Subject: Pocket quadcopter for indoor flying

Hello,

We sell radio-controlled toys through toy shops and online, and we have nothing small enough to live in a jacket pocket. Please design a mini foldable quadcopter for flying in living rooms, for beginners. We plan 200,000 a year.

Ready to fly, it should stay within 150 x 150 mm in plan and weigh no more than 50 g, so that it does little harm when it hits someone. Folded, it must go into a pouch pocket of 85 x 75 x 35 mm, propellers included. Whatever shields the rotors may be packed beside it. We want at least 7 minutes of hovering on one charge.

Beginners fly into walls. When it meets a flat wall at walking pace, the blades must not touch the wall and nothing may break. It flies in dry, heated rooms and lands on carpet and hard floors.

We want to sell spare batteries. A user must be able to change one without tools, and charge one while flying on another. Charging is from the micro-USB lead that we already pack with other toys, at 5 V and no more than 500 mA. The craft must work with our existing 2.4 GHz handset, which isn't part of this job. The electric toy safety standard EN 62115 applies, including its test with blocked moving parts.

We can pay about 8 US dollars ex works, without handset and packaging.

The factory has its own toolroom, presses for plastics and rubber, welding, printing and spraying, and hand assembly lines. It buys from the usual local suppliers of castings, stampings, springs, gears, turned parts, motors, cells, populated boards, foam and fasteners.

Regards,
Product management

**Design reasoning**

**What the pocket and the clock ask**

The pouch and the flying time pull against each other. Hover power falls as propeller diameter grows, while the pocket is only 75 mm wide. A rigid craft would need two propellers side by side in that width, so 37.5 mm each even if their discs touch. For the same weight, ideal power goes with 1/diameter. The 45 mm propellers chosen below give about 7.6 minutes, and 37.5 mm ones would give 7.6 x 37.5/45 = 6.3. That misses 7 minutes, so the rotors go on arms that fold.

The flight loads are small: 44 g over four rotors is 0.11 N each. The load that shapes the structure is the wall. The price rules out brushless motors with their four controllers.

**Motor and propeller**

Each propeller sits directly on a brushed coreless motor, 7 x 16 mm with a 0.8 mm shaft. A gear stage would add eight gears per craft. The motor gives 0.68 mN m an ampere, rated 0.6 and peak 0.9 mN m. The propeller is estimated to need 0.45 mN m at hover (25,000 rpm) and 0.7 at 30,000 rpm, so hover is within the rating. Full throttle is above it and suits short bursts only, with 0.2 mN m of the peak left for speeding up.

A 55 mm propeller at the same full thrust needs 0.7 x 55/45 = 0.86 mN m, which leaves almost nothing of the peak. A 65 mm one with the same guard clearance takes the span to 151 mm.

The shaft runs in the motor's own two bronze bushes. Three ribs in the pod grip the can, and a lip above takes the thrust.

**Arms that fold along the waist**

The pivots stand at x ±25.7 and y ±19.3 mm. The arms are 18 mm long, open at 61 degrees to the long axis, and fold 117 degrees back beside the waist. Folded, the pods on one side are 15.4 mm apart. Arms longer than about 20.6 mm would bring their 10.2 mm wide flanges together.

Each arm turns between a lug on the lower shell and one on the frame, with 0.05 mm of play above and below. A 1.7 x 6 screw clamps the upper lug onto the end of the pivot boss, so tightening it doesn't pinch the arm. A joint held by screw friction would depend on that tightening.

Two nylon leaves on the arm pinch a 6 mm sleeve under the upper lug instead. Their teeth drop into V-notches when the arm is open and when it is folded. Release is estimated at 20 mN m with moist nylon and 36 with dry. The motor's reaction on spinning up is estimated at 2 mN m at most, so it can't fold the arm. Thrust acts along the pivot.

There is no lock. A flat wall ahead touches a front guard near its inner end, about 18 mm to the side of the pivot, so the arm gives way at 20/18 = 1.1 N to 36/18 = 2.0 N. The user clicks it back. A sideways knock presses the arm against its open stop instead, which has to carry it; the stop's strength is still to be worked out.

The arm is symmetric about its length, so one mould serves all four corners. A screwed cover closes it from below, and the motor leads are laid in instead of threaded.

**Guards only where walls are**

Full rings would carry three times the rim, so the guards are drawn as arcs. The weak spots below show why this saving can't stay. Each guard is an arc of about 116 degrees facing outward, 5.6 mm outside the blade tips, on two spokes. Its rim is 3 mm high and stands about 0.4 mm above the highest part of the blades. A rim 1.5 mm high with the same lower edge would end about 1.1 mm below that part. Folded arms leave no room for a hoop of 29 mm radius, so the guard clips onto the pod and comes off first. It is polypropylene, because its jaws spring open each time. The hold across the rim is estimated at 3 N, more than folds the arm.

**A battery that carries its own charger**

Charging through the craft would ground it. The pack therefore holds the cell, a small charging board with the micro-USB socket, and a power socket. At 0.3 A the charger stays under the 500 mA limit and sheds (5 - 3.7) x 0.3 = 0.4 W. A bulkhead parts the charger from the pouch, whose temperature while charging has to be measured.

The cell is 380 mAh and 9.8 g. A 600 mAh cell would add about 5.7 g, and estimated thrust of 65 g would fall from 1.5 to 1.3 times the weight.

The pack slides in from the rear. Bevelled lower edges stop it entering upside down. A tab bends down to free a barb that catches 0.6 mm behind teeth in the top shell. Four motors at 1.4 A draw 5.6 A, and the power connector is rated 6 A, so its warming at full throttle is to be tested.

**Body, boards and leads**

The body is a lower shell with the battery bay, a frame that carries the flight board and upper lugs, and a top shell with the button and vent. All are ABS with walls of about 1 mm. The 43 x 21 mm flight board sits on two screws and two pins.

Each motor's two 0.6 mm leads pass the pivot on its waist side and rise outside the bay's wall through an open notch in the frame. On folding they roll into a loop of 2 mm radius. The lamps' plug has three poles, so it can't enter a two-pole motor socket.

For the blocked-rotor test, the board measures the supply current and cuts the motors when it exceeds what the throttles account for.

**Making 200,000 a year**

Volume pays for hardened moulds, so every plastic piece is injection moulded and snaps, bosses and bearings are moulded in. Arms, covers and propellers are nylon for toughness. The feet are pressed silicone.

Most deep walls carry 0.5 to 1.5 degrees of draft; some short ones, such as the guard's collar, have none. In the pack tray's connector windows and the arm cover's cooling windows, where mould halves shut on each other, the steel leans 3.5 degrees. Only the pack lid needs side slides. Screws form their own threads, so there are no inserts. Boards are made and populated in panels, and the barometer's foam pad is die cut.

**Assembly and service**

1. Push each motor into its arm, press in the leads, screw on the cover and fit the foot.
2. Set the arms on the lower shell's bosses and drop in the lamps.
3. Lay on the frame and drive the pivot screws.
4. Fit the board and plugs, then the top shell with its foam, screwed from below.
5. Weld the pack shut and slide it in.
6. Press on the propellers and clip on the guards.

With the pack out, four screws open the top. A motor lies deeper: the arm cover's eye is trapped on the pivot boss, so the plugs, pivot screws and frame come off before the arm lifts out and its cover can be taken off.

**Check against the brief**

- Plan: met, 127 x 131 mm over the guards, within 150 x 150.
- Mass: not shown yet. The groups add up to 9.5 body + 3 electronics + 14.5 pack + 14 arms + 3.1 propellers and guards = 44 g, which is 6 g over our own budget of 38 g. Closed rims make it 46.6 g, less than a tenth under the 50 g limit, so a complete craft must be weighed.
- Folded: met, 75.3 x 64 x 30.5 mm in 85 x 75 x 35, with guards off and blades turned 30 degrees from the long axis.
- Hover: to be tested, with the closed rim fitted. 80% of 380 mAh at an estimated 2.4 A gives 7.6 minutes with the open arcs. Closing the rims adds about 2 x 1.3 = 2.6 g, and 7.6 x (44/46.6)^1.5 = 7.0 minutes leaves nothing to spare, so the rim or other pieces must first get lighter.
- Flat wall: missed. With the arms open the blades clear it by about 7 mm, but a head-on knock that folds an arm by more than about 37 degrees turns the guard's end away and lets them reach the wall. At 1.4 m/s the craft brings about 0.04 J, and by then its two front folds have taken up only about 0.01 J. Survival at walking pace is open too. The closed rim required under the weak spots would stay between blades and wall however far an arm folds. But front and rear rims would be only about 9 mm apart, so after about 30 degrees they meet and the arm gives way no further. Whether the rim then bends by less than its 5.6 mm from the blade tips, and rim, clips and arms stay whole, has to be tested.
- Battery change and separate charging: met in layout with the open arcs; the tab's estimated 8 N is to be tested. Closed rims at the rear would stand only about 2 x (35 - 30) = 10 mm apart, narrower than a fingertip, so the tab must move or a rear guard come off first.
- USB supply: met, 0.3 A of the 0.5 A allowed.
- Handset and EN 62115: to be tested. The buyer must first give us the handset's protocol.
- Carpet and hard floors: landings to be tested. The blades turn about 25 mm up, but pile can reach the motors' cooling windows at 2.8 mm.
- Price: not costed; quotes must show whether 8 US dollars is enough. Brushed direct drive, one arm for four corners, moulded-in snaps and thread-forming screws serve it.

Weak spots:

- The guards leave gaps of about 70 mm at front and rear and 40 mm at the sides, where a chair leg can reach the blades. A child's finger or face can get in the same way, so before release the rim must be closed all round, and still stand higher than the blades. A closed rim surrounds the propeller, so it can't be pulled straight off as the arcs are. Three things have to be worked out: a way off for folding, perhaps with the blades turned across the arm and the guard pulled clear of the pod, then lifted; a support for the rim's inner half, as the jaws must spring and can't carry a spoke; and a section light enough for 7 minutes of hovering. The model doesn't have this rim yet: it still shows the open arcs.
- The fold's release varies with the nylon's moisture, so the wall test must cover dry and moist arms.
- The current sensor draws 0.2 mA in sleep and would empty a full cell in 380/0.2 = 1,900 hours, and the 20% left after a flight in 380. The board must learn to switch it off; until then the pack comes out for storage.
- Holding the button stops the motors by pulling their transistors' gates low; it doesn't disconnect the battery. A transistor that fails closed would keep its motor running, so a separate cut-off has to be worked out.

design.py (build123d, millimetres) builds the pieces and their assembly, and ends with product, the parts list, where each made piece names the folder of its shop programs. Its other words: bodies: what moves as one, the first standing still; joins: how the copies of a body hold; joints: a tree, each at 0 in the pose drawn; after: joints that move first; holds_by: the pair that keeps a setting, or hand, or load; stops: copies that meet at the end of a range; followers: pushed along until they touch; cables: drawn only; order: each copy with the way it comes from, and how far; show: about six seconds of the product at work; comes_out: pulls right out; limbs: a latch, tab or flap that bends as part of its piece; yearly: how many are made in a year; spec: the ratings, loads, sizes and flows of such a product; drives: what moves each axis; balances: it walks, flies, swims or balances. Part 1 of 2:

FILE: design.py
"""Mini foldable indoor quadcopter. x forward, y to its left, z up; pieces keep their height above the floor."""
import math
from functools import cache

from build123d import *


DRAFT = 1.0
SHUT_OFF = 3.5  # the lean of a window's edge, where the halves of its mould shut on each other
WALL = 1.0  # ABS mouldings
CORNER_R, ROOT_R = 0.5, 0.3  # inside corners between walls, and at the roots of ribs
SMOOTH = "smooth"  # an outline runs through such a point without a corner

# ---- Axes
PIVOT_X, PIVOT_Y = 25.7, 19.3
ARM_LENGTH, ARM_ANGLE = 18, 61
FOLD = 117  # toward the waist
CORNERS = {"front left": (1, 1), "front right": (1, -1), "rear left": (-1, 1), "rear right": (-1, -1)}
BLADE_ANGLES = {"front left": -22, "front right": 67, "rear left": 27, "rear right": -35}

# ---- Heights
BELLY, LUG_FLOOR, DECK, RIM = 4.2, 9.3, 16, 18
END_PLAY = 0.05  # over and under an arm
ARM_BOTTOM, ARM_SEAM, ARM_TOP = LUG_FLOOR + END_PLAY, 11.5, DECK - END_PLAY

# ---- Screws: (thread, length, head across, head high, pilot hole, clearance hole)
PIVOT_SCREW = (1.7, 6, 3.2, 1.4, 1.35, 1.9)
SMALL_SCREW = (1.4, 4, 2.7, 1.15, 1.1, 1.6)
SMALL_PILOT, SMALL_CLEAR = SMALL_SCREW[4:]

# ---- Top shell; outlines give the left half, from tail to nose
SHELL_WALL = 1.0
HULL = [(-37.6, 0, SMOOTH), (-37.4, 6.5, SMOOTH), (-37, 10.6), (-22, 11.6, SMOOTH), (-8, 12.4, SMOOTH), (4.9, 13.1), (8.7, 15.4),
        (20, 15.3, SMOOTH), (30.5, 15), (34, 13, SMOOTH), (37, 10.6), (37.5, 5.5, SMOOTH), (37.7, 0, SMOOTH)]
FENDERS = [(-36.9, 9.6), (-36.4, 11.7, SMOOTH), (-35.4, 12.8, SMOOTH), (-34, 13.3), (-25, 14.6, SMOOTH), (-16.3, 15.4),
           (-14, 15.3, SMOOTH), (-11, 14.4, SMOOTH), (-6, 12)]
ROOF_EDGE, CREASE = 16.5, (0.3, 0.4)  # the crease is a narrow, steep facet: across, down
# Roof rows: x, crown height, crease y, crease height, height at ROOF_EDGE
ROOF = [(-39, 22.4, 7, 21.9, 16.6), (-32, 23.6, 7.1, 23.1, 17.6), (-23, 24.6, 7.2, 24.1, 18.3), (-10, 25, 7.5, 24.5, 18.6), (5, 25, 7.8, 24.5, 18.6),
        (18, 24.4, 8.1, 23.9, 18.6), (27, 23.4, 8.5, 22.9, 18.4), (33.5, 22, 9.3, 21.4, 18), (39, 20.1, 10.7, 19.5, 17.4)]
FENDER_ROOF = [(-39, 20.1, 9, 19.8, 18.3), (-28, 21.7, 9, 21.4, 18.7), (-16, 22.2, 9, 21.9, 18.8), (-5, 21.7, 9, 21.4, 18.5)]
BUTTON_X, BUTTON_R, BUTTON_PAD_R, BUTTON_SLOT = -7.8, 3.45, 2.55, 0.6
TONGUE_ROOT, TONGUE_HALF = -14.2, 2.0
VENT_X, VENT_OVAL, VENT_FIELD, VENT_GROOVE = -27.2, (3.6, 5.9), (2.2, 4.3), 0.5
VENT_SLOTS, VENT_PITCH, VENT_SLOT = 5, 1.8, 0.7
RELIEF = 0.3  # depth of the vent's groove, height of the button's pad
NOTCH_X, NOTCH_HALF, NOTCH_BEVEL = -33.3, 5.15, (22.85, 10, 45)  # bevel: its foot's height, its slope along the roof, its angle
SHELL_SCREWS = [(x, s * y) for x, y in ((26.3, 6.2), (-27, 7.5)) for s in (1, -1)]
SHELL_SCREW_SEAT, SHELL_BOSS_FOOT, BOSS_R = 17.3, 18.2, 1.5
CATCH_X, CATCH_LOW, CATCH_LONG = -27.5, 22.0, 1.3  # two teeth under the vent's middle bars, that the pack clicks behind
CATCH_LEAD = (0.9, 0.45)  # their lead-in, long and high: it leads the latch's tip under them wherever the pack lies in its play
PLUNGER_R, PLUNGER_GAP = 0.8, 0.25  # the button's pin, and its gap over the switch

# ---- Frame and lugs; a lug's outline is measured from its pivot, at the front left
FRAME = [(-37.4, 0, SMOOTH), (-37.2, 6.5, SMOOTH), (-36.7, 10.4), (-35.9, 12.1, SMOOTH), (-34, 13.1), (-25, 14.4, SMOOTH), (-16.3, 15.2),
         (-12.5, 14.7, SMOOTH), (-8.6, 13.4), (-2, 13.1, SMOOTH), (5.2, 13.2), (8.7, 15.3), (30.4, 14.8), (36.8, 10.5), (37.3, 5.5, SMOOTH),
         (37.5, 0, SMOOTH)]
FRAME_RIM, CUP_R, HEAD_POCKET_R, BOARD_POST_R = 1.3, 2.45, 1.55, 1.6
FRAME_WINDOWS = [(0, 33, 18.6), (0, 46, 10), (-26, 10, 7), (24.5, 10, 7)]  # middle, length, width
LUG = [(-10.2, -6.7), (4, -6.7), (5, 0.6), (4.1, 2.4), (2, 4.3, SMOOTH), (-0.8, 4.75), (-3.9, 3.75)]
LUG_PAD = [(-4.2, -5.6), (1.3, -5.6), (2.1, -0.3), (0.6, 2.05, SMOOTH), (-1.9, 1)]
LUG_TOP, LUG_BEVEL, PAD_TOP = 17.4, (0.9, 0.8), 17.8  # bevel: across, down
PIVOT_D, PIVOT_PLAY, PIVOT_SPIGOT = 3.5, 0.1, 0.4
# The motor leads rise outside the bay's wall, into a notch that is open to the frame's middle window
LEAD_NOTCH = [(13.5, 9), (16.3, 9), (19.4, 11), (19.4, 13.8), (16.6, 13.8), (15.7, 12.8), (13.5, 12.8)]
LEAD_D, RISER_X = 0.6, 17.7

# ---- Lower shell
TAIL_X = -33.5
# Rows: height, half width, x of the nose
TUB = [(BELLY, 10.8, 31.2), (6.1, 12.7, 33.3), (LUG_FLOOR, 13, 36.5), (DECK, 12.94, 36.4)]
# The room's bevelled floor edges take the pack's keel, and stop a pack that is upside down at the bay's mouth
TUB_ROOM = [(BELLY + WALL, 10.4, 30.8), (6.5, 11.7, 32.2), (LUG_FLOOR, 11.85, 35.2), (DECK + 1, 11.92, 35.4)]
LOWER_LUG, STOP_TOP, DRIVER_HOLE = 1.2, ARM_SEAM - 0.2, 3.4
BOLLARD_AT, BOLLARD_R = 6.6, 1.35  # stops the folded arm so far from its pivot, and keeps the leads against the wall
GUIDE_XS = (-31, -9, 6)
BELLY_WINDOW_X, BELLY_WINDOW = -6.5, (35, 18.5)  # the pack cools through it, and a thumb pushes it back
NOSE_VENTS, NOSE_VENT = (17, 21), (2.2, 15)
LAMP_X, LAMP_Y, LAMP_D, LAMP_FLANGE, LAMP_PITCH = 31.8, 3, 3, 3.8, 2.5
LAMP_Z = DECK - LAMP_D / 2 - 0.05

# ---- Arm: x runs from the pivot to the motor
ARM_HALF, ARM_WALL = 3.25, 0.8
COVER_HALF = 3.05
SLIT_END, SLIT_IN, SLIT_OUT = 5.4, 1.75, 2.25
NECK_RIB, COVER_WALL_X = 1.2, 6  # the cover's walls begin clear of the loop that the leads make when the arm folds
# Detent: the arm's two leaves pinch a notched sleeve under the upper lug. Their teeth sit in one pair of notches when the arm is open, in a
# second when it is folded, and rub on the sleeve between. It lets go at about 20 mN m (moist nylon) to 36 (dry), and drags at 3.5 to 6.5
SLEEVE_R, SADDLE_PLAY = 3, 0.05
CLICK_ANGLE, CLICK_R, CLICK_FLANK = 94, 0.35, 50  # a tooth's place and its nose; the slope of a notch's flanks
CLICK_LIFT, PRELOAD = 0.28, 0.12  # how far a tooth climbs out of its notch, and how far it stays pressed in it
LEAF_OUTSIDE = [(4.3, ARM_HALF), (2.9, 3.1), (1, 3.7), (-0.9, 3.8)]  # from root to tip
LEAF_INSIDE = [(-0.9, 3.05), (0.7, 3.03), (1.7, 2.65, SMOOTH), (2.9, SLIT_OUT)]  # and back
COVER_SCREW_X, COVER_BOSS_TOP, COVER_BOSS_R = 9.5, ARM_BOTTOM + 1, 1.4
POD_R, POD_RING_R, POD_MOUTH_R = 4.4, 5.0, 2.3
POD_TOP, POD_RING, POD_EDGE = 23.4, 0.8, 0.6
CHEEK_R, CHEEK_HALF, CHEEK_TOP = 4.6, 3.3, 22.2  # the raised panel on each side of a pod
GUSSET_Y, GUSSET_REACH, GUSSET = 2.1, 5.8, 0.7
SHOULDER_X, SHOULDER_SLOPE = -1.9, 55  # the guard's hooks catch behind a shoulder on each side of the pod
KEY_HALF, KEY_PLAY = 1, 0.03  # the guard's key, and its play on each side in the pod's slot
CAP_BOTTOM, DUCT_REACH, DUCT_HALF, CAP_WINDOW = 2.8, 4.7, 1.0, 3
CAP_WINDOW_TOP = ARM_BOTTOM - 0.6
FOOT_D, FOOT_SOCKET = 3.2, 1.6

# ---- Motor: 716 coreless, a can of 7 x 16 with a 0.8 shaft, 16.5 over its end cap
MOTOR_D, MOTOR_LENGTH, END_CAP_OUT, SHAFT_D, SHAFT_OUT = 7, 16, 0.5, 0.8, 5.2
MOTOR_Z = POD_TOP - ARM_WALL - MOTOR_LENGTH
MOTOR_TAIL = MOTOR_Z - END_CAP_OUT
MOTOR_SEAT = MOTOR_TAIL - 0.3  # the cover's seats leave room for a motor that is 0.2 too long
SHAFT_TOP = MOTOR_Z + MOTOR_LENGTH + SHAFT_OUT
BORE_R = MOTOR_D / 2 + 0.1
CRUSH_RIB, CRUSH, SHAFT_PRESS = 0.45, 0.2, 0.05  # a rib's radius; interference on the can and on the shaft

# ---- Propeller
HUB_R, HUB_BOTTOM, HUB_TOP, BLADE_Z = 1.8, 24, 30.5, 27.3
PROP_PITCH, ROOT_ANGLE, CAMBER, HUB_WEB = 30, 33, 0.06, 1.2
# Rows: radius, half width in plan, greatest thickness. That is the least that fills in nylon, 11% of the chord at 70% radius
BLADE = [(0.9, 1.2, 1.1), (3, 1.65, 0.95), (6, 2.3, 0.8), (9, 2.75, 0.7), (12.5, 2.95, 0.65), (15.5, 2.8, 0.65), (18, 2.4, 0.65), (20, 1.85, 0.6),
         (21.3, 1.35, 0.55), (22.1, 0.85, 0.45), (22.5, 0.35, 0.35)]
# The aerofoil has a round nose and a tapered tail. Rows: share of the chord, share of the thickness that is not in the edges
AEROFOIL, BLADE_EDGE = [(0, 0), (0.04, 0.5), (0.14, 0.9), (0.3, 1), (0.55, 1), (0.8, 0.8), (1, 0)], 0.25

# ---- Guard, about its pod
GUARD_R, GUARD_HALF_ARC, GUARD_MID, GUARD_TIP = 28.1, 58, 2.5, 1.2
GUARD_Z, GUARD_THICK = 27.9, 3  # the rim's top stands above the blades
SPOKE_ANGLE, SPOKE_WIDE = 40, 1.5
COLLAR_BOTTOM, COLLAR_TOP = ARM_SEAM + 0.05, ARM_TOP - POD_RING - 0.05
COLLAR_Z = (COLLAR_BOTTOM + COLLAR_TOP) / 2
COLLAR = [(6.3, 0), (5.95, 40), (5.5, 80), (5.45, 110), (5.5, 131)]  # its outside, from the back to a jaw's tip: radius, angle
SPOKE = [(POD_R + 0.4, COLLAR_Z), (6.6, COLLAR_Z), (20, 19), (GUARD_R - 1.1, GUARD_Z), (GUARD_R + 0.6, GUARD_Z)]  # middle line: radius, height
SPOKE_DEEP = (2.8, 2.8, 1.6, 1.2, 1.2)  # at each of these points
NIB_ANGLE, NIB_R, SPOKE_BLEND = 111, 0.65, 0.9
# A guard goes on with about 2.5 N and comes off with 10; key and hooks hold 3 N across the rim, more than folds the arm
JAW_ROOT, HOOK, JAW_GRIP = 3.2, 0.4, 0.1  # where the jaws spring from, how deep a hook catches, and how far it stays pressed

# ---- Flight board and what is soldered to it
BOARD_HALF, BOARD_THICK, BOARD_Z = (21.5, 10.5), 0.8, 17.6
BOARD_TOP = BOARD_Z + BOARD_THICK
BOARD_SCREWS = [(18.7, 7.5), (18.7, -7.5)]
BOARD_PINS = [(-x, y) for x, y in BOARD_SCREWS]
PIN_D = 1.4
SOCKET_X, SOCKET_Y, LAMP_SOCKET_X = 13, 7.5, 18.6
SOCKET_SIZE, SOCKET_PITCH, PLUG_AXIS = (4.2, 4.5, 1.55), 1.2, 0.9  # Molex Pico-EZmate 78171, 2 poles; each further pole adds a pitch
MOTOR_POLES, LAMP_POLES = 2, 3  # the lamps' plug is too wide for a motor's socket, where no resistor would guard them; its middle pole is empty
SWITCH_BODY, SWITCH_HIGH, SWITCH_TRAVEL = (4.2, 3.2, 1.6), 2.5, 0.2
BAROMETER, BAROMETER_TOP = (6.5, -6.3), BOARD_TOP + 0.95  # BMP280, with its port in the lid
FOAM_D, FOAM_THICK, FOAM_SQUEEZE = 5, 3, 0.3  # dry open-cell pad: a well in the top shell grips it and holds it on the barometer's lid
HEADER_PITCH, HEADER_PIN, HEADER_REACH = 2.54, 0.8, 3.8

# ---- Battery pack
PACK_REAR, TAB_FRONT, TAB_HALF, TAB_SLOT_Y, TAB_SLOT = -37.5, -33.6, 4.9, 3.4, 0.55
PACK_FRONT, PACK_HALF, PACK_BOTTOM, PACK_SEAM, TAB_TOP = 13.3, 11.5, BELLY + WALL + 0.05, 14.7, 21.9
TRAY_WALL, LID_WALL, PACK_CORNER, KEEL = 1.05, 1.1, 2, 1.2  # keel: the bevel on both lower edges
PACK_FLOOR, TAB_REAR = PACK_BOTTOM + TRAY_WALL, PACK_REAR + 0.1
# The tab stands on its rear wall, which is the latch's spring: pressed down with about 8 N, it lowers the square barb out of its catch
BARB_HIGH, BARB_FLAT, BARB_RAMP, LATCH_HALF = 0.7, 0.4, 1.5, (3, 1.7)  # the latch narrows from its root to its barb
BARB_X = CATCH_X + 0.15
LATCH_END = BARB_X + BARB_FLAT + BARB_RAMP
# Pouch 762030, 7.6 x 20 x 30, and its protection board; the tray leaves 0.4 on each side and 0.8 above for tape and swelling
CELL_REAR, CELL_SIZE, CELL_HEAD = -25.3, (33, 20, 7.6), 3
BULKHEAD_X, LEAD_WAY = CELL_REAR - 1, 1.9  # the wall between charger and cell, and the width of the notch at each of its ends
CONTACT_Z, CONTACT_NOSE, CONTACT_BODY = 13.4, 5.4, (3, 7.4, 2.6)
HEADER_X = PACK_FRONT + 0.2 + HEADER_PITCH / 2
CHARGER_X, CHARGER_SIZE, CHARGER_Z = -31.8, (9, 20.2), 10.9
CHARGER_PINS = [(-2.2, 7.2), (-2.2, -7.2)]  # from the board's middle
CHARGER_LEADS = {"red": (1.3, 8.7), "black": (3.2, -8.7), "yellow": (3.2, 8.7)}  # cell plus, cell minus, thermistor
CHARGER_LAMP, SIGHT_HOLE = (0.9, 5.5), 1.5  # the charge lamp, from the board's middle, and the hole over it in the lid
USB_WINDOW = 8.4  # USB micro-B receptacle


# ======================================================================== shared forms
def lean(height, degrees=DRAFT):
    return abs(height) * math.tan(math.radians(degrees))


def polar(radius, degrees):
    return radius * math.cos(math.radians(degrees)), radius * math.sin(math.radians(degrees))


def turned(x, y, degrees):
    c, s = polar(1, degrees)
    return x * c - y * s, x * s + y * c


def both_sides(half):
    return [*half, *((p[0], -p[1], *p[2:]) for p in reversed(half) if p[1])]


def rectangle(x0, x1, y0, y1):
    return [(x0, y0), (x1, y0), (x1, y1), (x0, y1)]


def outline(points, inset, z):
    """A closed outline at height z, drawn in by inset: lines between corners, curves through the smooth points."""
    first = next(k for k, p in enumerate(points) if len(p) == 2)
    points = points[first:] + points[:first]
    flat = [Vector(p[0], p[1], z) for p in points]
    sides = [(b - a).normalized() for a, b in zip(flat, flat[1:] + flat[:1])]
    inward = Vector(0, 0, math.copysign(1, sum(a.cross(b).Z for a, b in zip(flat, flat[1:] + flat[:1]))))
    moved = [p + inward.cross(a + b) * (inset / (1 + a.dot(b))) for p, a, b in zip(flat, sides[-1:] + sides, sides)]
    corners, edges = [k for k, p in enumerate(points) if len(p) == 2] + [len(points)], []
    for a, b in zip(corners, corners[1:]):
        run = (moved + moved[:1])[a:b + 1]
        edges.append(Edge.make_line(*run) if len(run) == 2 else Edge.make_three_point_arc(*run) if len(run) == 3 else Edge.make_spline(run))
    return Wire(edges)


def prism(points, z0, z1, draft=DRAFT, inset=0.0):
    """The outline from z0 to z1, narrowing toward z1 by the draft."""
    foot, head = Face(outline(points, inset, z0)), Face(outline(points, inset + lean(z1 - z0, draft), z1))
    with BuildPart() as feature:
        if draft:
            loft([foot, head], ruled=True)
        else:
            extrude(foot, z1 - z0, dir=(0, 0, 1))
    return feature.solid()


def post(x, y, radius, z0, z1, draft=DRAFT):
    """A round boss, pin or hole from z0 to z1, narrowing toward z1."""
    base = Plane((x, y, z0), x_dir=(1, 0, 0), z_dir=(0, 0, z1 - z0))
    if not draft:
        return Solid.make_cylinder(radius, abs(z1 - z0), base)
    return Solid.make_cone(radius, radius - lean(z1 - z0, draft), abs(z1 - z0), base)


def lead_in(x, y, radius, z, way, size=0.25):
    """The chamfer at the mouth of a hole that runs from z up (way 1) or down (-1)."""
    return post(x, y, radius + size, z, z + way * (size + 0.1), 45)


def ring(profile, x=0.0):
    """A profile of (radius, height) revolved about the upright axis at x."""
    with BuildPart() as feature:
        with BuildSketch(Plane.XZ):
            Polygon(*((x + r, z) for r, z in profile), align=None)
        revolve(axis=Axis((x, 0, 0), (0, 0, 1)))
    return feature.solid()


def left_and_right(*solids):
    return [s for one in solids for s in (one, one.mirror(Plane.XZ))]


def at_lugs(*solids):
    """What is drawn about the front left pivot, at all four."""
    front = left_and_right(*(s.translate((PIVOT_X, PIVOT_Y, 0)) for s in solids))
    return front + [s.mirror(Plane.YZ) for s in front]


def roof(rows, depth=0.0):
    """All that lies under a crowned centre panel and its two shoulders, depth below their surface."""
    sections = []
    for x, crown, crease_y, crease_z, edge_z in rows:
        crease, edge = Vector(x, crease_y - 0.25 * depth, crease_z - 1.02 * depth), Vector(x, ROOF_EDGE, edge_z - 1.25 * depth)
        shoulder = crease + Vector(0, CREASE[0], -CREASE[1])
        left = [crease, shoulder, (shoulder + edge) / 2 + Vector(0, 0, 0.9), edge, Vector(x, ROOF_EDGE, BELLY)]
        right = [Vector(x, -p.Y, p.Z) for p in left]
        sections.append(Wire([Edge.make_bezier(right[0], (x, 0, 2 * crown - crease_z - depth), left[0]), Edge.make_line(*left[:2]),
                              Edge.make_bezier(*left[1:4]), Edge.make_line(*left[3:]), Edge.make_line(left[4], right[4]),
                              Edge.make_line(right[4], right[3]), Edge.make_bezier(*right[3:0:-1]), Edge.make_line(right[1], right[0])]))
    return Solid.make_loft(sections)


# ======================================================================== body
@cache
def canopy(depth=0.0):
    """Hull and rear fenders as one solid, depth under their skin."""
    foot = RIM - (1 if depth else 0)
    with BuildPart() as skin:
        for plan, rows in ((HULL, ROOF), (FENDERS, FENDER_ROOF)):
            add(prism(both_sides(plan), foot, 27, 1.5, depth).intersect(roof(rows, depth)).solids())
    return skin.part


def tab_notch():
    plan, (foot, slope, angle) = rectangle(-40, NOTCH_X, -NOTCH_HALF, NOTCH_HALF), NOTCH_BEVEL
    with BuildPart() as notch:
        add(prism(plan, RIM - 1, 26, -2.5))
        add(prism(plan, foot - 0.3, foot + 2, -angle).rotate(Axis((NOTCH_X, 0, foot), (0, 1, 0)), -slope))
    return notch.part


@cache
def make_top_shell():
    plunger_foot, well_r = BOARD_TOP + SWITCH_HIGH + PLUNGER_GAP, (FOAM_D - FOAM_SQUEEZE) / 2
    with BuildPart() as inside:
        add([post(x, y, BOSS_R, SHELL_BOSS_FOOT, 26, -DRAFT) for x, y in SHELL_SCREWS])
        add([post(x, y, PIN_D / 2 + 0.1 + WALL, BOARD_TOP, 26, -DRAFT) for x, y in BOARD_PINS])  # hold the board's tail down
        add(post(BUTTON_X, 0, PLUNGER_R, plunger_foot, 26, -DRAFT))
        with BuildSketch(Plane.XZ):  # the pack's catch; the vent's slots part it
            rear, spread = CATCH_X - CATCH_LONG, lean(26 - CATCH_LOW)
            Polygon((rear + CATCH_LEAD[0], CATCH_LOW), (CATCH_X, CATCH_LOW), (CATCH_X + spread, 26), (rear - spread, 26), (rear, CATCH_LOW + CATCH_LEAD[1]),
                    align=None)
        extrude(amount=VENT_PITCH, both=True)
        add(post(*BAROMETER, well_r + 0.9, BAROMETER_TOP + 0.2, 26, -0.6))  # the foam's well; air reaches the foam under its rim
        add(roof(ROOF, SHELL_WALL / 2), mode=Mode.INTERSECT)
    with BuildPart() as cores:  # the hold-down posts and the well are hollow up to the wall
        add([post(x, y, PIN_D / 2 + 0.1, BOARD_TOP, 26, 0.6) for x, y in BOARD_PINS])
        add([post(*BAROMETER, well_r, BAROMETER_TOP, 26, 0.6), lead_in(*BAROMETER, well_r, BAROMETER_TOP + 0.2, 1)])
        seat = rectangle(-FOAM_D, FOAM_D, -0.45, 0.45)
        add(prism(seat, BAROMETER_TOP + FOAM_THICK - FOAM_SQUEEZE, 26, -DRAFT).translate((*BAROMETER, 0)), mode=Mode.SUBTRACT)
        add(roof(ROOF, SHELL_WALL + 0.05), mode=Mode.INTERSECT)
    with BuildPart() as pad:
        add(post(BUTTON_X, 0, BUTTON_PAD_R + 0.3, 24.5, 26, 25))
        add(roof(ROOF, -RELIEF), mode=Mode.INTERSECT)
    with BuildPart() as groove:
        with BuildSketch(Plane.XY.offset(22)), Locations((VENT_X, 0)):
            Ellipse(*VENT_OVAL)
            Ellipse(*(r - VENT_GROOVE for r in VENT_OVAL), mode=Mode.SUBTRACT)
        extrude(amount=4)
        add(roof(ROOF, RELIEF), mode=Mode.SUBTRACT)
    with BuildPart() as shell:
        add(canopy())
        add(canopy(SHELL_WALL), mode=Mode.SUBTRACT)
        add([*inside.solids(), *pad.solids()])
        add([groove.part, tab_notch()], mode=Mode.SUBTRACT)
        with BuildSketch(Plane.XY.offset(22)):  # the slot that frees the button's tongue
            for grow, mode in ((BUTTON_SLOT, Mode.ADD), (0, Mode.SUBTRACT)):
                with Locations((BUTTON_X, 0)):
                    Circle(BUTTON_R + grow, mode=mode)
                    Rectangle(BUTTON_X - TONGUE_ROOT, 2 * (TONGUE_HALF + grow), align=(Align.MAX, Align.CENTER), mode=mode)
        extrude(amount=4, mode=Mode.SUBTRACT)
        with BuildSketch(Plane.XY.offset(CATCH_LOW - 1)), Locations((VENT_X, 0)):
            with GridLocations(0, VENT_PITCH, 1, VENT_SLOTS):
                Rectangle(2 * VENT_OVAL[0], VENT_SLOT)
            Ellipse(*VENT_FIELD, mode=Mode.INTERSECT)
        extrude(amount=5, mode=Mode.SUBTRACT)
        for x, y in SHELL_SCREWS:
            add([post(x, y, SMALL_PILOT / 2, SHELL_BOSS_FOOT, SHELL_SCREW_SEAT + SMALL_SCREW[1] + 0.6, 0),
                 lead_in(x, y, SMALL_PILOT / 2, SHELL_BOSS_FOOT, 1)], mode=Mode.SUBTRACT)
        add(cores.solids(), mode=Mode.SUBTRACT)
    return shell.part


def detent_sleeve():
    """Hangs from an upper lug, round the pivot boss. Its four notches take the arm's two teeth, open and folded."""
    slope, foot = math.tan(math.radians(CLICK_FLANK)), ARM_SEAM + 0.4
    seat = SLEEVE_R - CLICK_LIFT
    apex = seat + CLICK_R - CLICK_R * math.hypot(1, slope)
    notch = both_sides([(r, (r - apex) / slope) for r in (seat - PRELOAD - 0.02, SLEEVE_R + 0.2)])
    with BuildPart() as sleeve:
        add(ring([(0, ARM_SEAM), (SLEEVE_R - 0.42, ARM_SEAM), (SLEEVE_R - 0.02, foot), (SLEEVE_R + 0.02, DECK), (0, DECK)]))
        for fold in (0, FOLD):
            add([prism(notch, ARM_SEAM, DECK, 0).rotate(Axis.Z, ARM_ANGLE + fold + s * CLICK_ANGLE) for s in (1, -1)], mode=Mode.SUBTRACT)
    return sleeve.solid()


@cache
def make_frame():
    plan, plate_top = both_sides(FRAME), DECK + WALL
    bevel_foot = LUG_TOP - LUG_BEVEL[1]
    with BuildPart() as frame:
        add(prism(plan, DECK, RIM, 2))
        add(at_lugs(prism(LUG, DECK, bevel_foot, 0), prism(LUG, bevel_foot, LUG_TOP, math.degrees(math.atan2(*LUG_BEVEL))),
                    prism(LUG_PAD, LUG_TOP, PAD_TOP, 30, -0.2)))
        add(prism(plan, plate_top, RIM + 1, -2, FRAME_RIM), mode=Mode.SUBTRACT)
        add(at_lugs(detent_sleeve()))
        # Windows for the board's underside and the lamp leads, and notches for the motor leads: no plug has to be threaded
        with BuildSketch(Plane.XY.offset(DECK)):
            for x, length, width in FRAME_WINDOWS:
                with Locations((x, 0)):
                    RectangleRounded(length, width, 1)
            add([Face(outline([(i * x, j * y) for x, y in LEAD_NOTCH[::i * j]], 0, 0)) for i, j in CORNERS.values()])
            with Locations((LAMP_X + 0.5, LAMP_Y), (LAMP_X + 0.5, -LAMP_Y)):
                Rectangle(1.2, 2.8)  # takes the lamp's flange
        extrude(amount=RIM - DECK, mode=Mode.SUBTRACT)
        add(prism(rectangle(-40, NOTCH_X, -NOTCH_HALF, NOTCH_HALF), DECK, RIM, 0), mode=Mode.SUBTRACT)
        # Seats of the board
        add([post(x, y, BOARD_POST_R, DECK, BOARD_Z) for x, y in BOARD_SCREWS + BOARD_PINS])
        add([post(x, y, BOSS_R, DECK, BOARD_TOP - SMALL_SCREW[1] - 0.2) for x, y in BOARD_SCREWS])
        for x, y in BOARD_PINS:
            add([post(x, y, PIN_D / 2, BOARD_Z, BOARD_TOP + 0.6, 0), post(x, y, PIN_D / 2, BOARD_TOP + 0.6, BOARD_TOP + 0.9, 35)])
        add(left_and_right(prism(rectangle(BUTTON_X - WALL / 2, BUTTON_X + WALL / 2, 9.6, 12.6), plate_top, BOARD_Z, 0)))
        for x, y in BOARD_SCREWS:
            add([post(x, y, SMALL_PILOT / 2, BOARD_Z, 13, 0), lead_in(x, y, SMALL_PILOT / 2, BOARD_Z, -1)], mode=Mode.SUBTRACT)
        # Cups for the top shell's bosses, with the screw heads sunk clear of the pack
        add([post(x, y, CUP_R, plate_top, SHELL_BOSS_FOOT + 0.5) for x, y in SHELL_SCREWS])
        for x, y in SHELL_SCREWS:
            add([post(x, y, HEAD_POCKET_R, DECK, SHELL_SCREW_SEAT), post(x, y, SMALL_CLEAR / 2, DECK, 20, 0),
                 post(x, y, BOSS_R + 0.1, SHELL_BOSS_FOOT, 20, -20)], mode=Mode.SUBTRACT)
        bore = (PIVOT_D + PIVOT_PLAY) / 2
        add(at_lugs(post(0, 0, PIVOT_SCREW[5] / 2, DECK, 20, 0), post(0, 0, bore, ARM_SEAM, DECK + PIVOT_SPIGOT, 0.6), lead_in(0, 0, bore, ARM_SEAM, 1, 0.2)),
            mode=Mode.SUBTRACT)
    return frame.part


def tub(rows, tail=TAIL_X - 3):
    plans = [(z, both_sides([(tail, half), (nose - 7.5, half), (nose - 0.7, half - 4.4), (nose, 0, SMOOTH)])) for z, half, nose in rows]
    return Solid.make_loft([outline(plan, 0, z) for z, plan in plans], ruled=True)


def bay():
    """The room in the lower shell, open at the top and the tail, with its corners rounded."""
    with BuildPart() as room:
        add(tub(TUB_ROOM, TAIL_X - 4))
        fillet([e for e in room.edges() if e.center().X > TAIL_X and e.center().Z < DECK], CORNER_R)
    return room.part


def behind_tail():
    """All that lies behind the lower shell's raked rear end."""
    side = Wire.make_polygon([(x, -60, z) for x, z in ((TAIL_X - 0.6, BELLY), (TAIL_X + 0.6, 2 * DECK - BELLY), (-90, 2 * DECK - BELLY), (-90, BELLY))])
    return Solid.extrude(Face(side), (0, 120, 0))


def bollard_place():
    return turned(BOLLARD_AT, ARM_HALF + BOLLARD_R - lean(ARM_TOP - LUG_FLOOR, 0.6), ARM_ANGLE + FOLD)


def lug_fittings():
    """What stands on a lower lug: pivot boss, the open arm's stop with its web, and the bollard. Between them lies the pocket for the leads' loop."""
    root, top = TUB[2][1] - PIVOT_Y - 0.4, DECK + PIVOT_SPIGOT
    open_stop = [turned(3.55, -COVER_HALF, ARM_ANGLE), turned(1.2, -COVER_HALF, ARM_ANGLE), (3.3, -1.5), (3.2, -4.2), (4.25, -4.2), (4.95, 0.6)]
    web = [(3.3, -3.6), (2.9, root), (3.9, root), (4.35, -3.6)]
    return [post(0, 0, PIVOT_D / 2, LUG_FLOOR, top - 0.3, 0.6), post(0, 0, PIVOT_D / 2 - lean(top - 0.3 - LUG_FLOOR, 0.6), top - 0.3, top, 35),
            prism(open_stop, LUG_FLOOR, STOP_TOP, 0), prism(web, LUG_FLOOR, DECK, 0.6), post(*bollard_place(), BOLLARD_R, LUG_FLOOR, DECK, 0.6)]


def lug_cove():
    """The rounded corner between a lower lug's top and the bay's wall, from the lug's edge to the web."""
    foot, head = (half - PIVOT_Y for _, half, _ in TUB[2:])
    with BuildPart() as cove:
        with BuildSketch(Plane.YZ.offset(3.2)) as section:
            Polygon((foot - 0.4, LUG_FLOOR - 0.4), (foot + 1, LUG_FLOOR), (foot, LUG_FLOOR), (head, DECK), align=None)
            fillet(section.vertices().sort_by_distance((foot, LUG_FLOOR))[0], CORNER_R)
        extrude(amount=-15)
        add(prism(LUG, LUG_FLOOR, LUG_FLOOR + CORNER_R), mode=Mode.INTERSECT)
    return cove.solid()


@cache
def make_lower_shell():
    floor = BELLY + WALL
    with BuildPart() as ribs:
        for x in GUIDE_XS:  # centre the pack
            add(left_and_right(prism(rectangle(x - 0.6, x + 0.6, PACK_HALF + 0.1, 12.6), floor, DECK - 2, 0.6)))
        add(left_and_right(prism(rectangle(PACK_FRONT - 0.05, PACK_FRONT + 1.15, 7.5, 12.6), floor, DECK - 2, 0.6)))  # stop the pack
        add(prism(rectangle(LAMP_X - 1.15, LAMP_X + 0.05, -5, 5), floor, LAMP_Z - 0.5, 0.6))  # backs the lamps' flanges
        add(tub([(z - 0.3, half + 0.4, nose + 0.3) for z, half, nose in TUB_ROOM]), mode=Mode.INTERSECT)
    gusset = Solid.extrude(Face(Wire.make_polygon([(-2.6, -7, LUG_FLOOR - 0.5), (-2.6, 1, LUG_FLOOR - 0.5), (-2.6, 1, LUG_FLOOR - LOWER_LUG),
                                                   (-2.6, -7, LUG_FLOOR - LOWER_LUG - 2.4)])), (WALL, 0, 0))
    with BuildPart() as shell:
        add(tub(TUB))
        add(at_lugs(prism(LUG, LUG_FLOOR, LUG_FLOOR - LOWER_LUG, 12)))
        under_lugs = shell.edges().filter_by_position(Axis.Z, LUG_FLOOR - LOWER_LUG - 0.01, LUG_FLOOR - LOWER_LUG + 0.01)
        fillet([e for e in under_lugs if e.length > 10 and abs(e.center().Y) < TUB[2][1]], CORNER_R)  # their roots along the wall
        add(at_lugs(lug_cove(), gusset))
        add(at_lugs(*lug_fittings()))
        add([bay(), behind_tail()], mode=Mode.SUBTRACT)
        add(ribs.solids())
        add(at_lugs(post(0, 0, PIVOT_SCREW[4] / 2, DECK + PIVOT_SPIGOT, LUG_FLOOR + 1, 0.6), lead_in(0, 0, PIVOT_SCREW[4] / 2, DECK + PIVOT_SPIGOT, -1, 0.15)),
            mode=Mode.SUBTRACT)
        with BuildSketch(Plane.XY.offset(BELLY)):
            with Locations((BELLY_WINDOW_X, 0)):
                RectangleRounded(*BELLY_WINDOW, 3)
            with Locations([(x, 0) for x in NOSE_VENTS]):
                SlotOverall(NOSE_VENT[1], NOSE_VENT[0], rotation=90)
            with Locations(SHELL_SCREWS):  # ways for the shell screws and their driver
                Circle(DRIVER_HOLE / 2)
        extrude(amount=WALL, mode=Mode.SUBTRACT)
        with BuildSketch(Plane.YZ.offset(LAMP_X + 2)), Locations((LAMP_Y, LAMP_Z + 2), (-LAMP_Y, LAMP_Z + 2)):
            SlotCenterToCenter(4, LAMP_D + 0.1, rotation=90)
        extrude(amount=4, mode=Mode.SUBTRACT)
    return shell.part


# ======================================================================== arm
def pod_bore():
    """The motor's room in the pod, open below."""
    return post(ARM_LENGTH, 0, BORE_R + lean(POD_TOP - ARM_WALL - ARM_SEAM, 0.6), ARM_SEAM, POD_TOP - ARM_WALL, 0.6)


def tooth():
    """On a leaf that is not yet spread: a round nose toward the pivot, and flanks steeper than the notch's."""
    centre = SLEEVE_R - CLICK_LIFT - PRELOAD + CLICK_R
    x, y = polar(CLICK_R, CLICK_FLANK + 15)
    plan = both_sides([(centre - CLICK_R, 0, SMOOTH), (centre - x, y), (SLEEVE_R + 0.3, y + 0.22)])
    return prism(plan, ARM_TOP, ARM_SEAM, 0).rotate(Axis.Z, CLICK_ANGLE)


def shoulder(y):
    """The point at y on the slope that a guard's hook bears on, from the pod's axis."""
    return SHOULDER_X - (POD_R - y) / math.tan(math.radians(SHOULDER_SLOPE)), y


@cache
def make_arm():
    ceiling, groove_top, slit = ARM_TOP - ARM_WALL, ARM_TOP - POD_RING, SLIT_OUT - SLIT_IN
    leaf = [(SLIT_END + 0.5, SLIT_OUT), (SLIT_END + 0.5, ARM_HALF), *LEAF_OUTSIDE, *LEAF_INSIDE]
    clip_seat = both_sides([(POD_R, 0, SMOOTH), (0, POD_R), shoulder(POD_R), shoulder(3.6), (-3.2, ARM_HALF - 0.1)])
    with BuildPart() as pod:
        add(ring([(0, groove_top), (POD_RING_R, groove_top), (POD_RING_R, ARM_TOP), (POD_R + 0.03, ARM_TOP), (POD_R - 0.05, POD_TOP), (0, POD_TOP)]))
        fillet(pod.edges().filter_by(GeomType.CIRCLE).sort_by(Axis.Z)[-1], POD_EDGE)
        add(prism(clip_seat, groove_top, ARM_SEAM, 0.6))
    with BuildPart() as cheeks:
        add(ring([(0, ARM_TOP), (CHEEK_R, ARM_TOP), (CHEEK_R - 0.07, CHEEK_TOP - 0.4), (POD_R - 0.2, CHEEK_TOP), (0, CHEEK_TOP)]))
        add(prism(rectangle(-CHEEK_HALF, CHEEK_HALF, -POD_RING_R, POD_RING_R), ARM_TOP, POD_TOP), mode=Mode.INTERSECT)
    with BuildPart() as neck:  # ends in a saddle that bears on the sleeve; its rib stands on the cover
        add([prism(rectangle(2, SLIT_END + 0.5, -SLIT_IN, SLIT_IN), ARM_TOP, ceiling, 0),
             prism(rectangle(2, SLIT_END + 0.3, -NECK_RIB / 2, NECK_RIB / 2), ceiling, ARM_BOTTOM + ARM_WALL, 0.6)])
        add(post(0, 0, SLEEVE_R + SADDLE_PLAY, ARM_TOP, ARM_BOTTOM, -0.6), mode=Mode.SUBTRACT)
    with BuildPart() as arm:
        add(prism(rectangle(SLIT_END - slit / 2, ARM_LENGTH, -ARM_HALF, ARM_HALF), ARM_TOP, ARM_SEAM, 0.6))
        add([*left_and_right(prism(leaf, ARM_TOP, ARM_SEAM, 0.6), tooth()), neck.part])
        add([part.part.translate((ARM_LENGTH, 0, 0)) for part in (pod, cheeks)])
        add(left_and_right(post(SLIT_END - slit / 2, SLIT_IN + slit / 2, slit / 2 + 0.01, ARM_TOP, ARM_SEAM, -0.6)), mode=Mode.SUBTRACT)
        for side in (1, -1):
            foot, head = ((ARM_LENGTH - reach, ARM_LENGTH - 3.2, side * GUSSET_Y - t / 2, side * GUSSET_Y + t / 2)
                          for reach, t in ((GUSSET_REACH, GUSSET + 0.15), (4.1, GUSSET)))
            add(Solid.make_loft([outline(rectangle(*foot), 0, ARM_TOP), outline(rectangle(*head), 0, POD_TOP - POD_EDGE)], ruled=True))
        # Lead channel, motor seat and the slot for the guard's key
        add([prism(rectangle(SLIT_END + ARM_WALL, ARM_LENGTH - 1, -SLIT_OUT - 0.15, SLIT_OUT + 0.15), ARM_SEAM, ceiling, 0.6), pod_bore(),
             post(ARM_LENGTH, 0, POD_MOUTH_R, POD_TOP, ARM_TOP, 0), lead_in(ARM_LENGTH, 0, BORE_R + 0.1, ARM_SEAM, 1, 0.15),
             prism(rectangle(ARM_LENGTH + 3, ARM_LENGTH + POD_RING_R, -KEY_HALF - KEY_PLAY, KEY_HALF + KEY_PLAY), groove_top, ARM_SEAM, -0.6)],
            mode=Mode.SUBTRACT)
        for angle in (0, 120, 240):  # crush ribs
            x, y = polar((MOTOR_D - CRUSH) / 2 + CRUSH_RIB, angle)
            add([post(ARM_LENGTH + x, y, CRUSH_RIB, POD_TOP - ARM_WALL, ARM_TOP + 1, 0), post(ARM_LENGTH + x, y, CRUSH_RIB, ARM_TOP + 1, ARM_TOP, 15)])
        # Screw boss, and beside it the keepers: the leads are pressed in between the two before the cover goes on
        add(post(COVER_SCREW_X, 0, COVER_BOSS_R, ceiling, COVER_BOSS_TOP, 0.6))
        add(left_and_right(post(COVER_SCREW_X, COVER_BOSS_R + LEAD_D + 0.5, 0.55, ceiling, ARM_SEAM, 0.6)))
        add([post(COVER_SCREW_X, 0, SMALL_PILOT / 2, COVER_BOSS_TOP, ceiling + 0.05, 0), lead_in(COVER_SCREW_X, 0, SMALL_PILOT / 2, COVER_BOSS_TOP, 1, 0.2)],
            mode=Mode.SUBTRACT)
    return arm.part


def cap_room():
    """The room in the pod cap: the motor's tail, and the duct up which its leads turn. Behind the cooling windows it tapers as a shut-off."""
    floor, knee, mouth = CAP_BOTTOM + ARM_WALL, MOTOR_SEAT - 0.3, BORE_R + 0.11
    with BuildPart() as room:
        add(ring([(0, floor), (2.7, floor), (mouth - lean(CAP_WINDOW_TOP - knee, SHUT_OFF), knee), (mouth, CAP_WINDOW_TOP),
                  (mouth + 0.03, ARM_SEAM + 0.5), (0, ARM_SEAM + 0.5)], ARM_LENGTH))
        add(prism(rectangle(ARM_LENGTH - DUCT_REACH - 0.1, ARM_LENGTH, -DUCT_HALF - 0.1, DUCT_HALF + 0.1), ARM_SEAM + 0.5, floor, 0.6))
    return room.part


@cache
def make_arm_cover():
    floor, flange = ARM_BOTTOM + ARM_WALL, ARM_SEAM - POD_RING
    duct = DUCT_HALF + ARM_WALL + 0.1
    with BuildPart() as seats:
        for angle in (0, 135, -135):  # these catch a motor that a crash drives down
            add(prism([(ARM_LENGTH + x, y) for x, y in (turned(*p, angle) for p in rectangle(2.3, 3.8, -0.35, 0.35))], MOTOR_SEAT, CAP_BOTTOM + 0.5, 0))
        add(ring([(0, CAP_BOTTOM + 0.4), (3, CAP_BOTTOM + 0.4), (3.9, MOTOR_SEAT - 0.4), (3.9, ARM_SEAM), (0, ARM_SEAM)], ARM_LENGTH), mode=Mode.INTERSECT)
    with BuildPart() as cover:
        with BuildSketch(Plane.XY.offset(ARM_BOTTOM)):
            Circle(COVER_HALF)
            Rectangle(ARM_LENGTH, 2 * COVER_HALF, align=(Align.MIN, Align.CENTER))
        extrude(amount=ARM_WALL)
        add(prism(rectangle(COVER_WALL_X, ARM_LENGTH, -COVER_HALF, COVER_HALF), floor, ARM_SEAM, 0))
        add(ring([(0, CAP_BOTTOM - FOOT_SOCKET), (FOOT_D / 2 + 0.65, CAP_BOTTOM - FOOT_SOCKET), (FOOT_D / 2 + 0.75, CAP_BOTTOM), (3.25, CAP_BOTTOM),
                  (POD_R - 0.07, MOTOR_SEAT - 0.5), (POD_R + 0.03, flange), (POD_RING_R + 0.1, flange), (POD_RING_R + 0.1, ARM_SEAM), (0, ARM_SEAM)], ARM_LENGTH))
        add(prism(rectangle(ARM_LENGTH - DUCT_REACH - ARM_WALL - 0.1, ARM_LENGTH, -duct, duct), floor, CAP_BOTTOM, 0.6))
        add([prism(rectangle(2, ARM_LENGTH - 1, -SLIT_OUT, SLIT_OUT), floor, ARM_SEAM, 0), cap_room()], mode=Mode.SUBTRACT)
        add([*seats.solids(), post(COVER_SCREW_X, 0, COVER_BOSS_R, floor, COVER_BOSS_TOP, 0)])
        add(left_and_right(prism(rectangle(ARM_LENGTH - CAP_WINDOW / 2, ARM_LENGTH + CAP_WINDOW / 2, 2.9, POD_RING_R), CAP_BOTTOM, CAP_WINDOW_TOP)), mode=Mode.SUBTRACT)  # cooling windows
        add([post(0, 0, (PIVOT_D + PIVOT_PLAY) / 2, ARM_BOTTOM, floor, 0), lead_in(0, 0, (PIVOT_D + PIVOT_PLAY) / 2, ARM_BOTTOM, 1, 0.15),
             post(COVER_SCREW_X, 0, SMALL_CLEAR / 2, ARM_BOTTOM, ARM_SEAM, 0),
             post(ARM_LENGTH, 0, FOOT_D / 2 - 0.1, CAP_BOTTOM - FOOT_SOCKET, CAP_BOTTOM, 0),
             lead_in(ARM_LENGTH, 0, FOOT_D / 2 - 0.1, CAP_BOTTOM - FOOT_SOCKET, 1, 0.15)], mode=Mode.SUBTRACT)
    return cover.part


@cache
def make_foot():
    with BuildPart() as foot:
        Cylinder(FOOT_D / 2, CAP_BOTTOM, align=(Align.CENTER, Align.CENTER, Align.MIN))
        fillet(foot.edges().sort_by(Axis.Z)[0], 1.1)
        chamfer(foot.edges().sort_by(Axis.Z)[-1], 0.3)
    return foot.part


def guard_rim_plan():
    """A concentric inner edge and a fuller outer one, with round tips."""
    tip_mid, tip_end = GUARD_R + GUARD_TIP / 2, GUARD_HALF_ARC + math.degrees(GUARD_TIP / 2 / GUARD_R)
    return both_sides([(GUARD_R, 0, SMOOTH), polar(GUARD_R, GUARD_HALF_ARC), (*polar(tip_mid, tip_end), SMOOTH),
                       polar(GUARD_R + GUARD_TIP, GUARD_HALF_ARC), (GUARD_R + GUARD_MID, 0, SMOOTH)])


def collar_room():
    """Inside the collar, with its jaws not yet spread: round the pod's front, along its flats, down the hooks, and out by the lead-in."""
    (x0, y0), (x1, y1) = shoulder(POD_R + JAW_GRIP + 0.05), shoulder(POD_R - HOOK)
    mouth = y1 - JAW_GRIP
    return both_sides([(POD_R, 0, SMOOTH), (0, POD_R), (x0, y0 - JAW_GRIP), (x1, mouth), (x1 - 0.8, mouth), (x1 - 2.3, mouth + 0.6)])


@cache
def make_guard():
    with BuildPart() as spoke:
        with BuildSketch(Plane.XZ):
            add(Face(spoke_side()))
        extrude(amount=SPOKE_WIDE / 2, both=True)
        start, side = GUARD_R - SPOKE_BLEND, SPOKE_WIDE / 2 - 0.02
        blend = [(start, side), (start + 0.7 * SPOKE_BLEND, side + 0.3 * SPOKE_BLEND, SMOOTH), (GUARD_R, side + SPOKE_BLEND), (GUARD_R + 0.4, side + SPOKE_BLEND)]
        add(prism(both_sides(blend), GUARD_Z - 0.45, GUARD_Z + 0.45, 0))
    with BuildPart() as guard:
        add(prism(guard_rim_plan(), GUARD_Z - GUARD_THICK / 2, GUARD_Z + GUARD_THICK / 2, 0))
        chamfer([e for f in guard.faces().filter_by(Axis.Z) for e in f.edges()], 0.25)
        with BuildSketch(Plane.XY.offset(COLLAR_BOTTOM)):
            add(Face(outline(both_sides([*((*polar(*p), SMOOTH) for p in COLLAR[:-1]), polar(*COLLAR[-1])]), 0, 0)))
            with Locations([polar(COLLAR[-2][0], s * NIB_ANGLE) for s in (1, -1)]):
                Circle(NIB_R)
            add(Face(outline(collar_room(), 0, 0)), mode=Mode.SUBTRACT)
            add(Face(outline(both_sides([(POD_R + 0.5, KEY_HALF), (BORE_R + 0.2, KEY_HALF), (BORE_R + 0.05, KEY_HALF - 0.15)]), 0, 0)))  # the key
        extrude(amount=COLLAR_TOP - COLLAR_BOTTOM, dir=(0, 0, 1))
        add([spoke.part.rotate(Axis.Z, s * SPOKE_ANGLE) for s in (1, -1)])
    return guard.part

def spoke_side():
    """A spoke seen from the side: its middle line, thickened most toward the collar."""
    line = [Vector(r, z) for r, z in SPOKE]
    ways = [(b - a).normalized() for a, b in zip(line, line[1:])]
    across = [Vector(0, 0, deep / 2).cross(a + b) / (1 + a.dot(b)) for deep, a, b in zip(SPOKE_DEEP, ways[:1] + ways, ways + ways[-1:])]
    return Wire.make_polygon([p + n for p, n in zip(line, across)] + [p - n for p, n in zip(line, across)][::-1])


def blade_line(radius, half, hand, thick=0.0, side=0):
    """Across a blade at this radius, from nose to tail: its camber line, or its upper (side 1) or lower face. hand 1 turns clockwise."""
    rise = half * min(PROP_PITCH / (2 * math.pi * radius), math.tan(math.radians(ROOT_ANGLE)))
    points = [(radius, hand * half * (2 * s - 1), BLADE_Z + rise * (1 - 2 * s) + 8 * CAMBER * half * s * (1 - s)
               + side * (BLADE_EDGE + share * (thick - BLADE_EDGE)) / 2) for s, share in AEROFOIL]
    return Edge.make_spline(points, parameters=[s for s, _ in AEROFOIL])


def propeller(hand):
    sections = []
    for radius, half, thick in BLADE:
        upper, lower = (blade_line(radius, half, hand, thick, side) for side in (1, -1))
        sections.append(Wire([upper, Edge.make_line(upper @ 1, lower @ 1), lower, Edge.make_line(lower @ 0, upper @ 0)]))
    blade = Solid.make_loft(sections)
    with BuildPart() as prop:
        add(ring([(0, HUB_BOTTOM), (HUB_R - 0.06, HUB_BOTTOM), (HUB_R, BLADE_Z), (HUB_R - 0.05, HUB_TOP), (0, HUB_TOP)]))
        fillet(prop.edges().filter_by(GeomType.CIRCLE).sort_by(Axis.Z)[-1], 0.4)
        add([blade, blade.rotate(Axis.Z, 180)])
        bore = (SHAFT_D - SHAFT_PRESS) / 2  # pressed on until its web meets the shaft's end, clear of the pod
        add([post(0, 0, bore, HUB_BOTTOM, SHAFT_TOP, 0), lead_in(0, 0, bore, HUB_BOTTOM, 1, 0.3), post(0, 0, bore, HUB_TOP, SHAFT_TOP + HUB_WEB)], mode=Mode.SUBTRACT)
    return prop.part


@cache
def make_propeller_a():
    return propeller(1)


@cache
def make_propeller_b():
    return propeller(-1)


# ======================================================================== boards and pack
def bare_board(length, width, holes):
    with BuildPart() as board:
        with BuildSketch():
            RectangleRounded(length, width, 1)
            for places, d in holes:
                with Locations(places):
                    Circle(d / 2, mode=Mode.SUBTRACT)
        extrude(amount=BOARD_THICK)
    return board.part


@cache
def make_flight_board():
    legs = [(HEADER_X, s * HEADER_PITCH / 2) for s in (1, -1)]
    return bare_board(2 * BOARD_HALF[0], 2 * BOARD_HALF[1], [(BOARD_SCREWS + BOARD_PINS, SMALL_CLEAR), (legs, HEADER_PIN + 0.2)])


@cache
def make_charging_board():
    return bare_board(*CHARGER_SIZE, [(CHARGER_PINS, SMALL_CLEAR)])


@cache
def make_sensor_foam():
    with BuildPart() as foam:
        with BuildSketch():
            Circle(FOAM_D / 2)
        extrude(amount=FOAM_THICK)
    return foam.part


def pack_plan():
    r, cut = PACK_CORNER, PACK_CORNER * (1 - math.sqrt(0.5))
    return both_sides([(PACK_REAR, PACK_HALF - r), (PACK_REAR + cut, PACK_HALF - cut, SMOOTH), (PACK_REAR + r, PACK_HALF),
                       (PACK_FRONT - r, PACK_HALF), (PACK_FRONT - cut, PACK_HALF - cut, SMOOTH), (PACK_FRONT, PACK_HALF - r)])


def charger_pins():
    return [(CHARGER_X + x, y) for x, y in CHARGER_PINS]


def pack_form(depth=0.0):
    """The tray's outside with its keel, depth under its skin."""
    foot = PACK_HALF - lean(PACK_SEAM - PACK_BOTTOM, 0.6) - KEEL - depth * math.tan(math.radians(22.5))
    with BuildPart() as form:
        add(prism(pack_plan(), PACK_SEAM, PACK_BOTTOM + depth, 0.6, depth))
        with BuildSketch(Plane.YZ), Locations((0, PACK_BOTTOM + depth)):
            Polygon((-foot, 0), (foot, 0), (foot + 12, 12), (-foot - 12, 12), align=None)
        extrude(amount=50, both=True, mode=Mode.INTERSECT)
    return form.part


def tray_windows():
    """The notches in the tray's rim for the power socket and the USB socket; each reaches 1 beyond the wall."""
    socket = rectangle(PACK_FRONT - TRAY_WALL - 0.1, PACK_FRONT + 1, -CONTACT_NOSE / 2 - 0.05, CONTACT_NOSE / 2 + 0.05)
    usb = rectangle(PACK_REAR - 1, PACK_REAR + TRAY_WALL + 0.3, -USB_WINDOW / 2, USB_WINDOW / 2)
    return [prism(socket, CONTACT_Z - CONTACT_BODY[2] / 2, PACK_SEAM, -SHUT_OFF), prism(usb, CHARGER_Z + BOARD_THICK - 0.4, PACK_SEAM, -SHUT_OFF)]


@cache
def make_pack_tray():
    floor, seat = PACK_FLOOR, CONTACT_Z - CONTACT_BODY[2] / 2
    back = PACK_FRONT - TRAY_WALL - 0.05 - CONTACT_BODY[0]
    with BuildPart() as bulkhead:  # keeps the charger's heat and edges off the pouch
        for half, top in ((PACK_HALF, PACK_SEAM - 1.3), (PACK_HALF - TRAY_WALL - LEAD_WAY, PACK_SEAM - 0.1)):
            add(prism(rectangle(BULKHEAD_X - 0.6, BULKHEAD_X + 0.6, -half, half), floor, top, 0.5))
        add(pack_form(TRAY_WALL / 2), mode=Mode.INTERSECT)
    with BuildPart() as room:
        add(pack_form(TRAY_WALL))
        fillet(room.edges().filter_by_position(Axis.Z, floor - 0.1, floor + KEEL), CORNER_R)
    with BuildPart() as tray:
        add(pack_form())
        add(room.part, mode=Mode.SUBTRACT)
        add(bulkhead.part)
        fillet(tray.edges(Select.NEW).filter_by_position(Axis.Z, floor - 0.1, PACK_SEAM - 2), ROOT_R)
        for x, y in charger_pins():  # the charging board's posts and pins
            add([post(x, y, 1.15, floor, CHARGER_Z), post(x, y, PIN_D / 2, CHARGER_Z, CHARGER_Z + 1.3, 0), post(x, y, PIN_D / 2, CHARGER_Z + 1.3, CHARGER_Z + 1.6, 35)])
        add(prism(rectangle(BULKHEAD_X - 2.2, BULKHEAD_X, -0.5, 0.5), floor, CHARGER_Z, 0.6))  # carries the board's front edge
        add(prism(rectangle(back - 1.2, back + 0.05, -5, 5), floor, PACK_SEAM - 0.2, 0.5))  # backs the socket and keeps it off the pouch
        fillet(tray.edges(Select.LAST).group_by(Axis.Z)[0], ROOT_R)
        add(left_and_right(prism(rectangle(back - 0.5, PACK_FRONT - 0.5, 2.3, 3.5), floor, seat, 0.6)))  # the socket's cradle
        add(tray_windows(), mode=Mode.SUBTRACT)
    return tray.part


def tab_room(reach):
    """The left half of the open room between the shut lid and its tab, drafted sideways out to reach."""
    x0, x1, z0, z1, r, cut = TAB_REAR + LID_WALL, LATCH_END + 0.5, PACK_SEAM + LID_WALL, TAB_TOP - LID_WALL, 0.5, 0.15
    side = [(x0 + r, z0), (x1, z0), (x1, z1), (x0 + r, z1), (x0 + cut, z1 - cut, SMOOTH), (x0, z1 - r), (x0, z0 + r), (x0 + cut, z0 + cut, SMOOTH)]
    return prism(side, 0, -reach, -0.5).rotate(Axis.X, 90)


def sight_hole():
    """Through the lid, beside the latch: the charge lamp shows in it while the pack is out of the craft."""
    x, y = CHARGER_LAMP
    return post(CHARGER_X + x, y, SIGHT_HOLE / 2, PACK_SEAM, PACK_SEAM + LID_WALL, SHUT_OFF)


@cache
def make_pack_lid():
    top, (root, tip) = PACK_SEAM + LID_WALL, LATCH_HALF
    with BuildPart() as lid:
        add(prism(pack_plan(), PACK_SEAM, top, 2))
        add(prism(rectangle(TAB_REAR, TAB_FRONT, -TAB_HALF, TAB_HALF), top, TAB_TOP, 0.5))
        chamfer(lid.faces().sort_by(Axis.Z)[-1].edges().sort_by(Axis.X)[0], 0.4)
        # The latch: a tongue that runs on under the top shell, and a barb with a lead-in and a square back
        add(prism(both_sides([(TAB_FRONT - 1, root), (TAB_FRONT, root), (BARB_X, tip), (LATCH_END, tip)]), TAB_TOP - LID_WALL, TAB_TOP, 0))
        with BuildSketch(Plane.XZ):
            crest = TAB_TOP + BARB_HIGH
            Polygon((BARB_X, TAB_TOP), (LATCH_END, TAB_TOP), (BARB_X + BARB_FLAT, crest), (BARB_X, crest), align=None)
        extrude(amount=tip, both=True)
        add([*left_and_right(tab_room(PACK_HALF + 1)), sight_hole()], mode=Mode.SUBTRACT)
        slot = rectangle(TAB_REAR + 1.3, TAB_FRONT + 1, TAB_SLOT_Y - TAB_SLOT / 2, TAB_SLOT_Y + TAB_SLOT / 2)
        add(left_and_right(prism(slot, TAB_TOP - 2 * WALL, TAB_TOP, 0)), mode=Mode.SUBTRACT)
        # Posts that hold the charging board down, and tongues that centre the lid
        add([post(x, y, PIN_D / 2 + 0.1 + WALL, PACK_SEAM, CHARGER_Z + BOARD_THICK) for x, y in charger_pins()])
        add([post(x, y, PIN_D / 2 + 0.1, CHARGER_Z + BOARD_THICK, PACK_SEAM) for x, y in charger_pins()], mode=Mode.SUBTRACT)
        inner = PACK_HALF - TRAY_WALL - 0.05
        add(left_and_right(prism(rectangle(PACK_FRONT - 4, PACK_FRONT - 2, inner - 1.1, inner), PACK_SEAM, PACK_SEAM - 1, 5),
                           prism(rectangle(CHARGER_X - 1, CHARGER_X + 1, inner - 1.1, inner), PACK_SEAM, PACK_SEAM - 1, 5)))
    return lid.part


# ======================================================================== bought parts
@cache
def make_screw(sizes):
    d, length, head, high = sizes[:4]
    with BuildPart() as screw:
        add(ring([(0, -length), (0.15, -length), (d / 2, 0.8 * d - length), (d / 2, 0), (head / 2, 0), (head / 2, high), (0, high)]))
        fillet(screw.edges().filter_by(GeomType.CIRCLE).sort_by(Axis.Z)[-1], 0.5 * high)
        for angle in (0, 90):  # cross recess
            add(Solid.make_loft([outline(rectangle(-r, r, -0.12 * d, 0.12 * d), 0, z) for r, z in ((0.55 * d, high), (0.2 * d, 0.3 * high))]).rotate(Axis.Z, angle),
                mode=Mode.SUBTRACT)
    return screw.part


def sleeve(inner, outer, z0, z1):
    with BuildPart() as part:
        add(ring([(inner, z0), (outer, z0), (outer, z1), (inner, z1)]))
    return part.part


def make_motor_can():
    """Drawn can, with the sleeve that carries magnet and bushes."""
    r, top = MOTOR_D / 2, MOTOR_LENGTH
    with BuildPart() as can:
        add(ring([(r - 0.3, 0), (r, 0), (r, top - 0.25), (r - 0.25, top), (0.75, top), (0.75, 4.5), (1, 4.5), (1, top - 0.4), (r - 0.3, top - 0.4)]))
        add([post(0, s * 1.7, 0.35, top - 0.4, top, 0) for s in (1, -1)], mode=Mode.SUBTRACT)
    return can.part
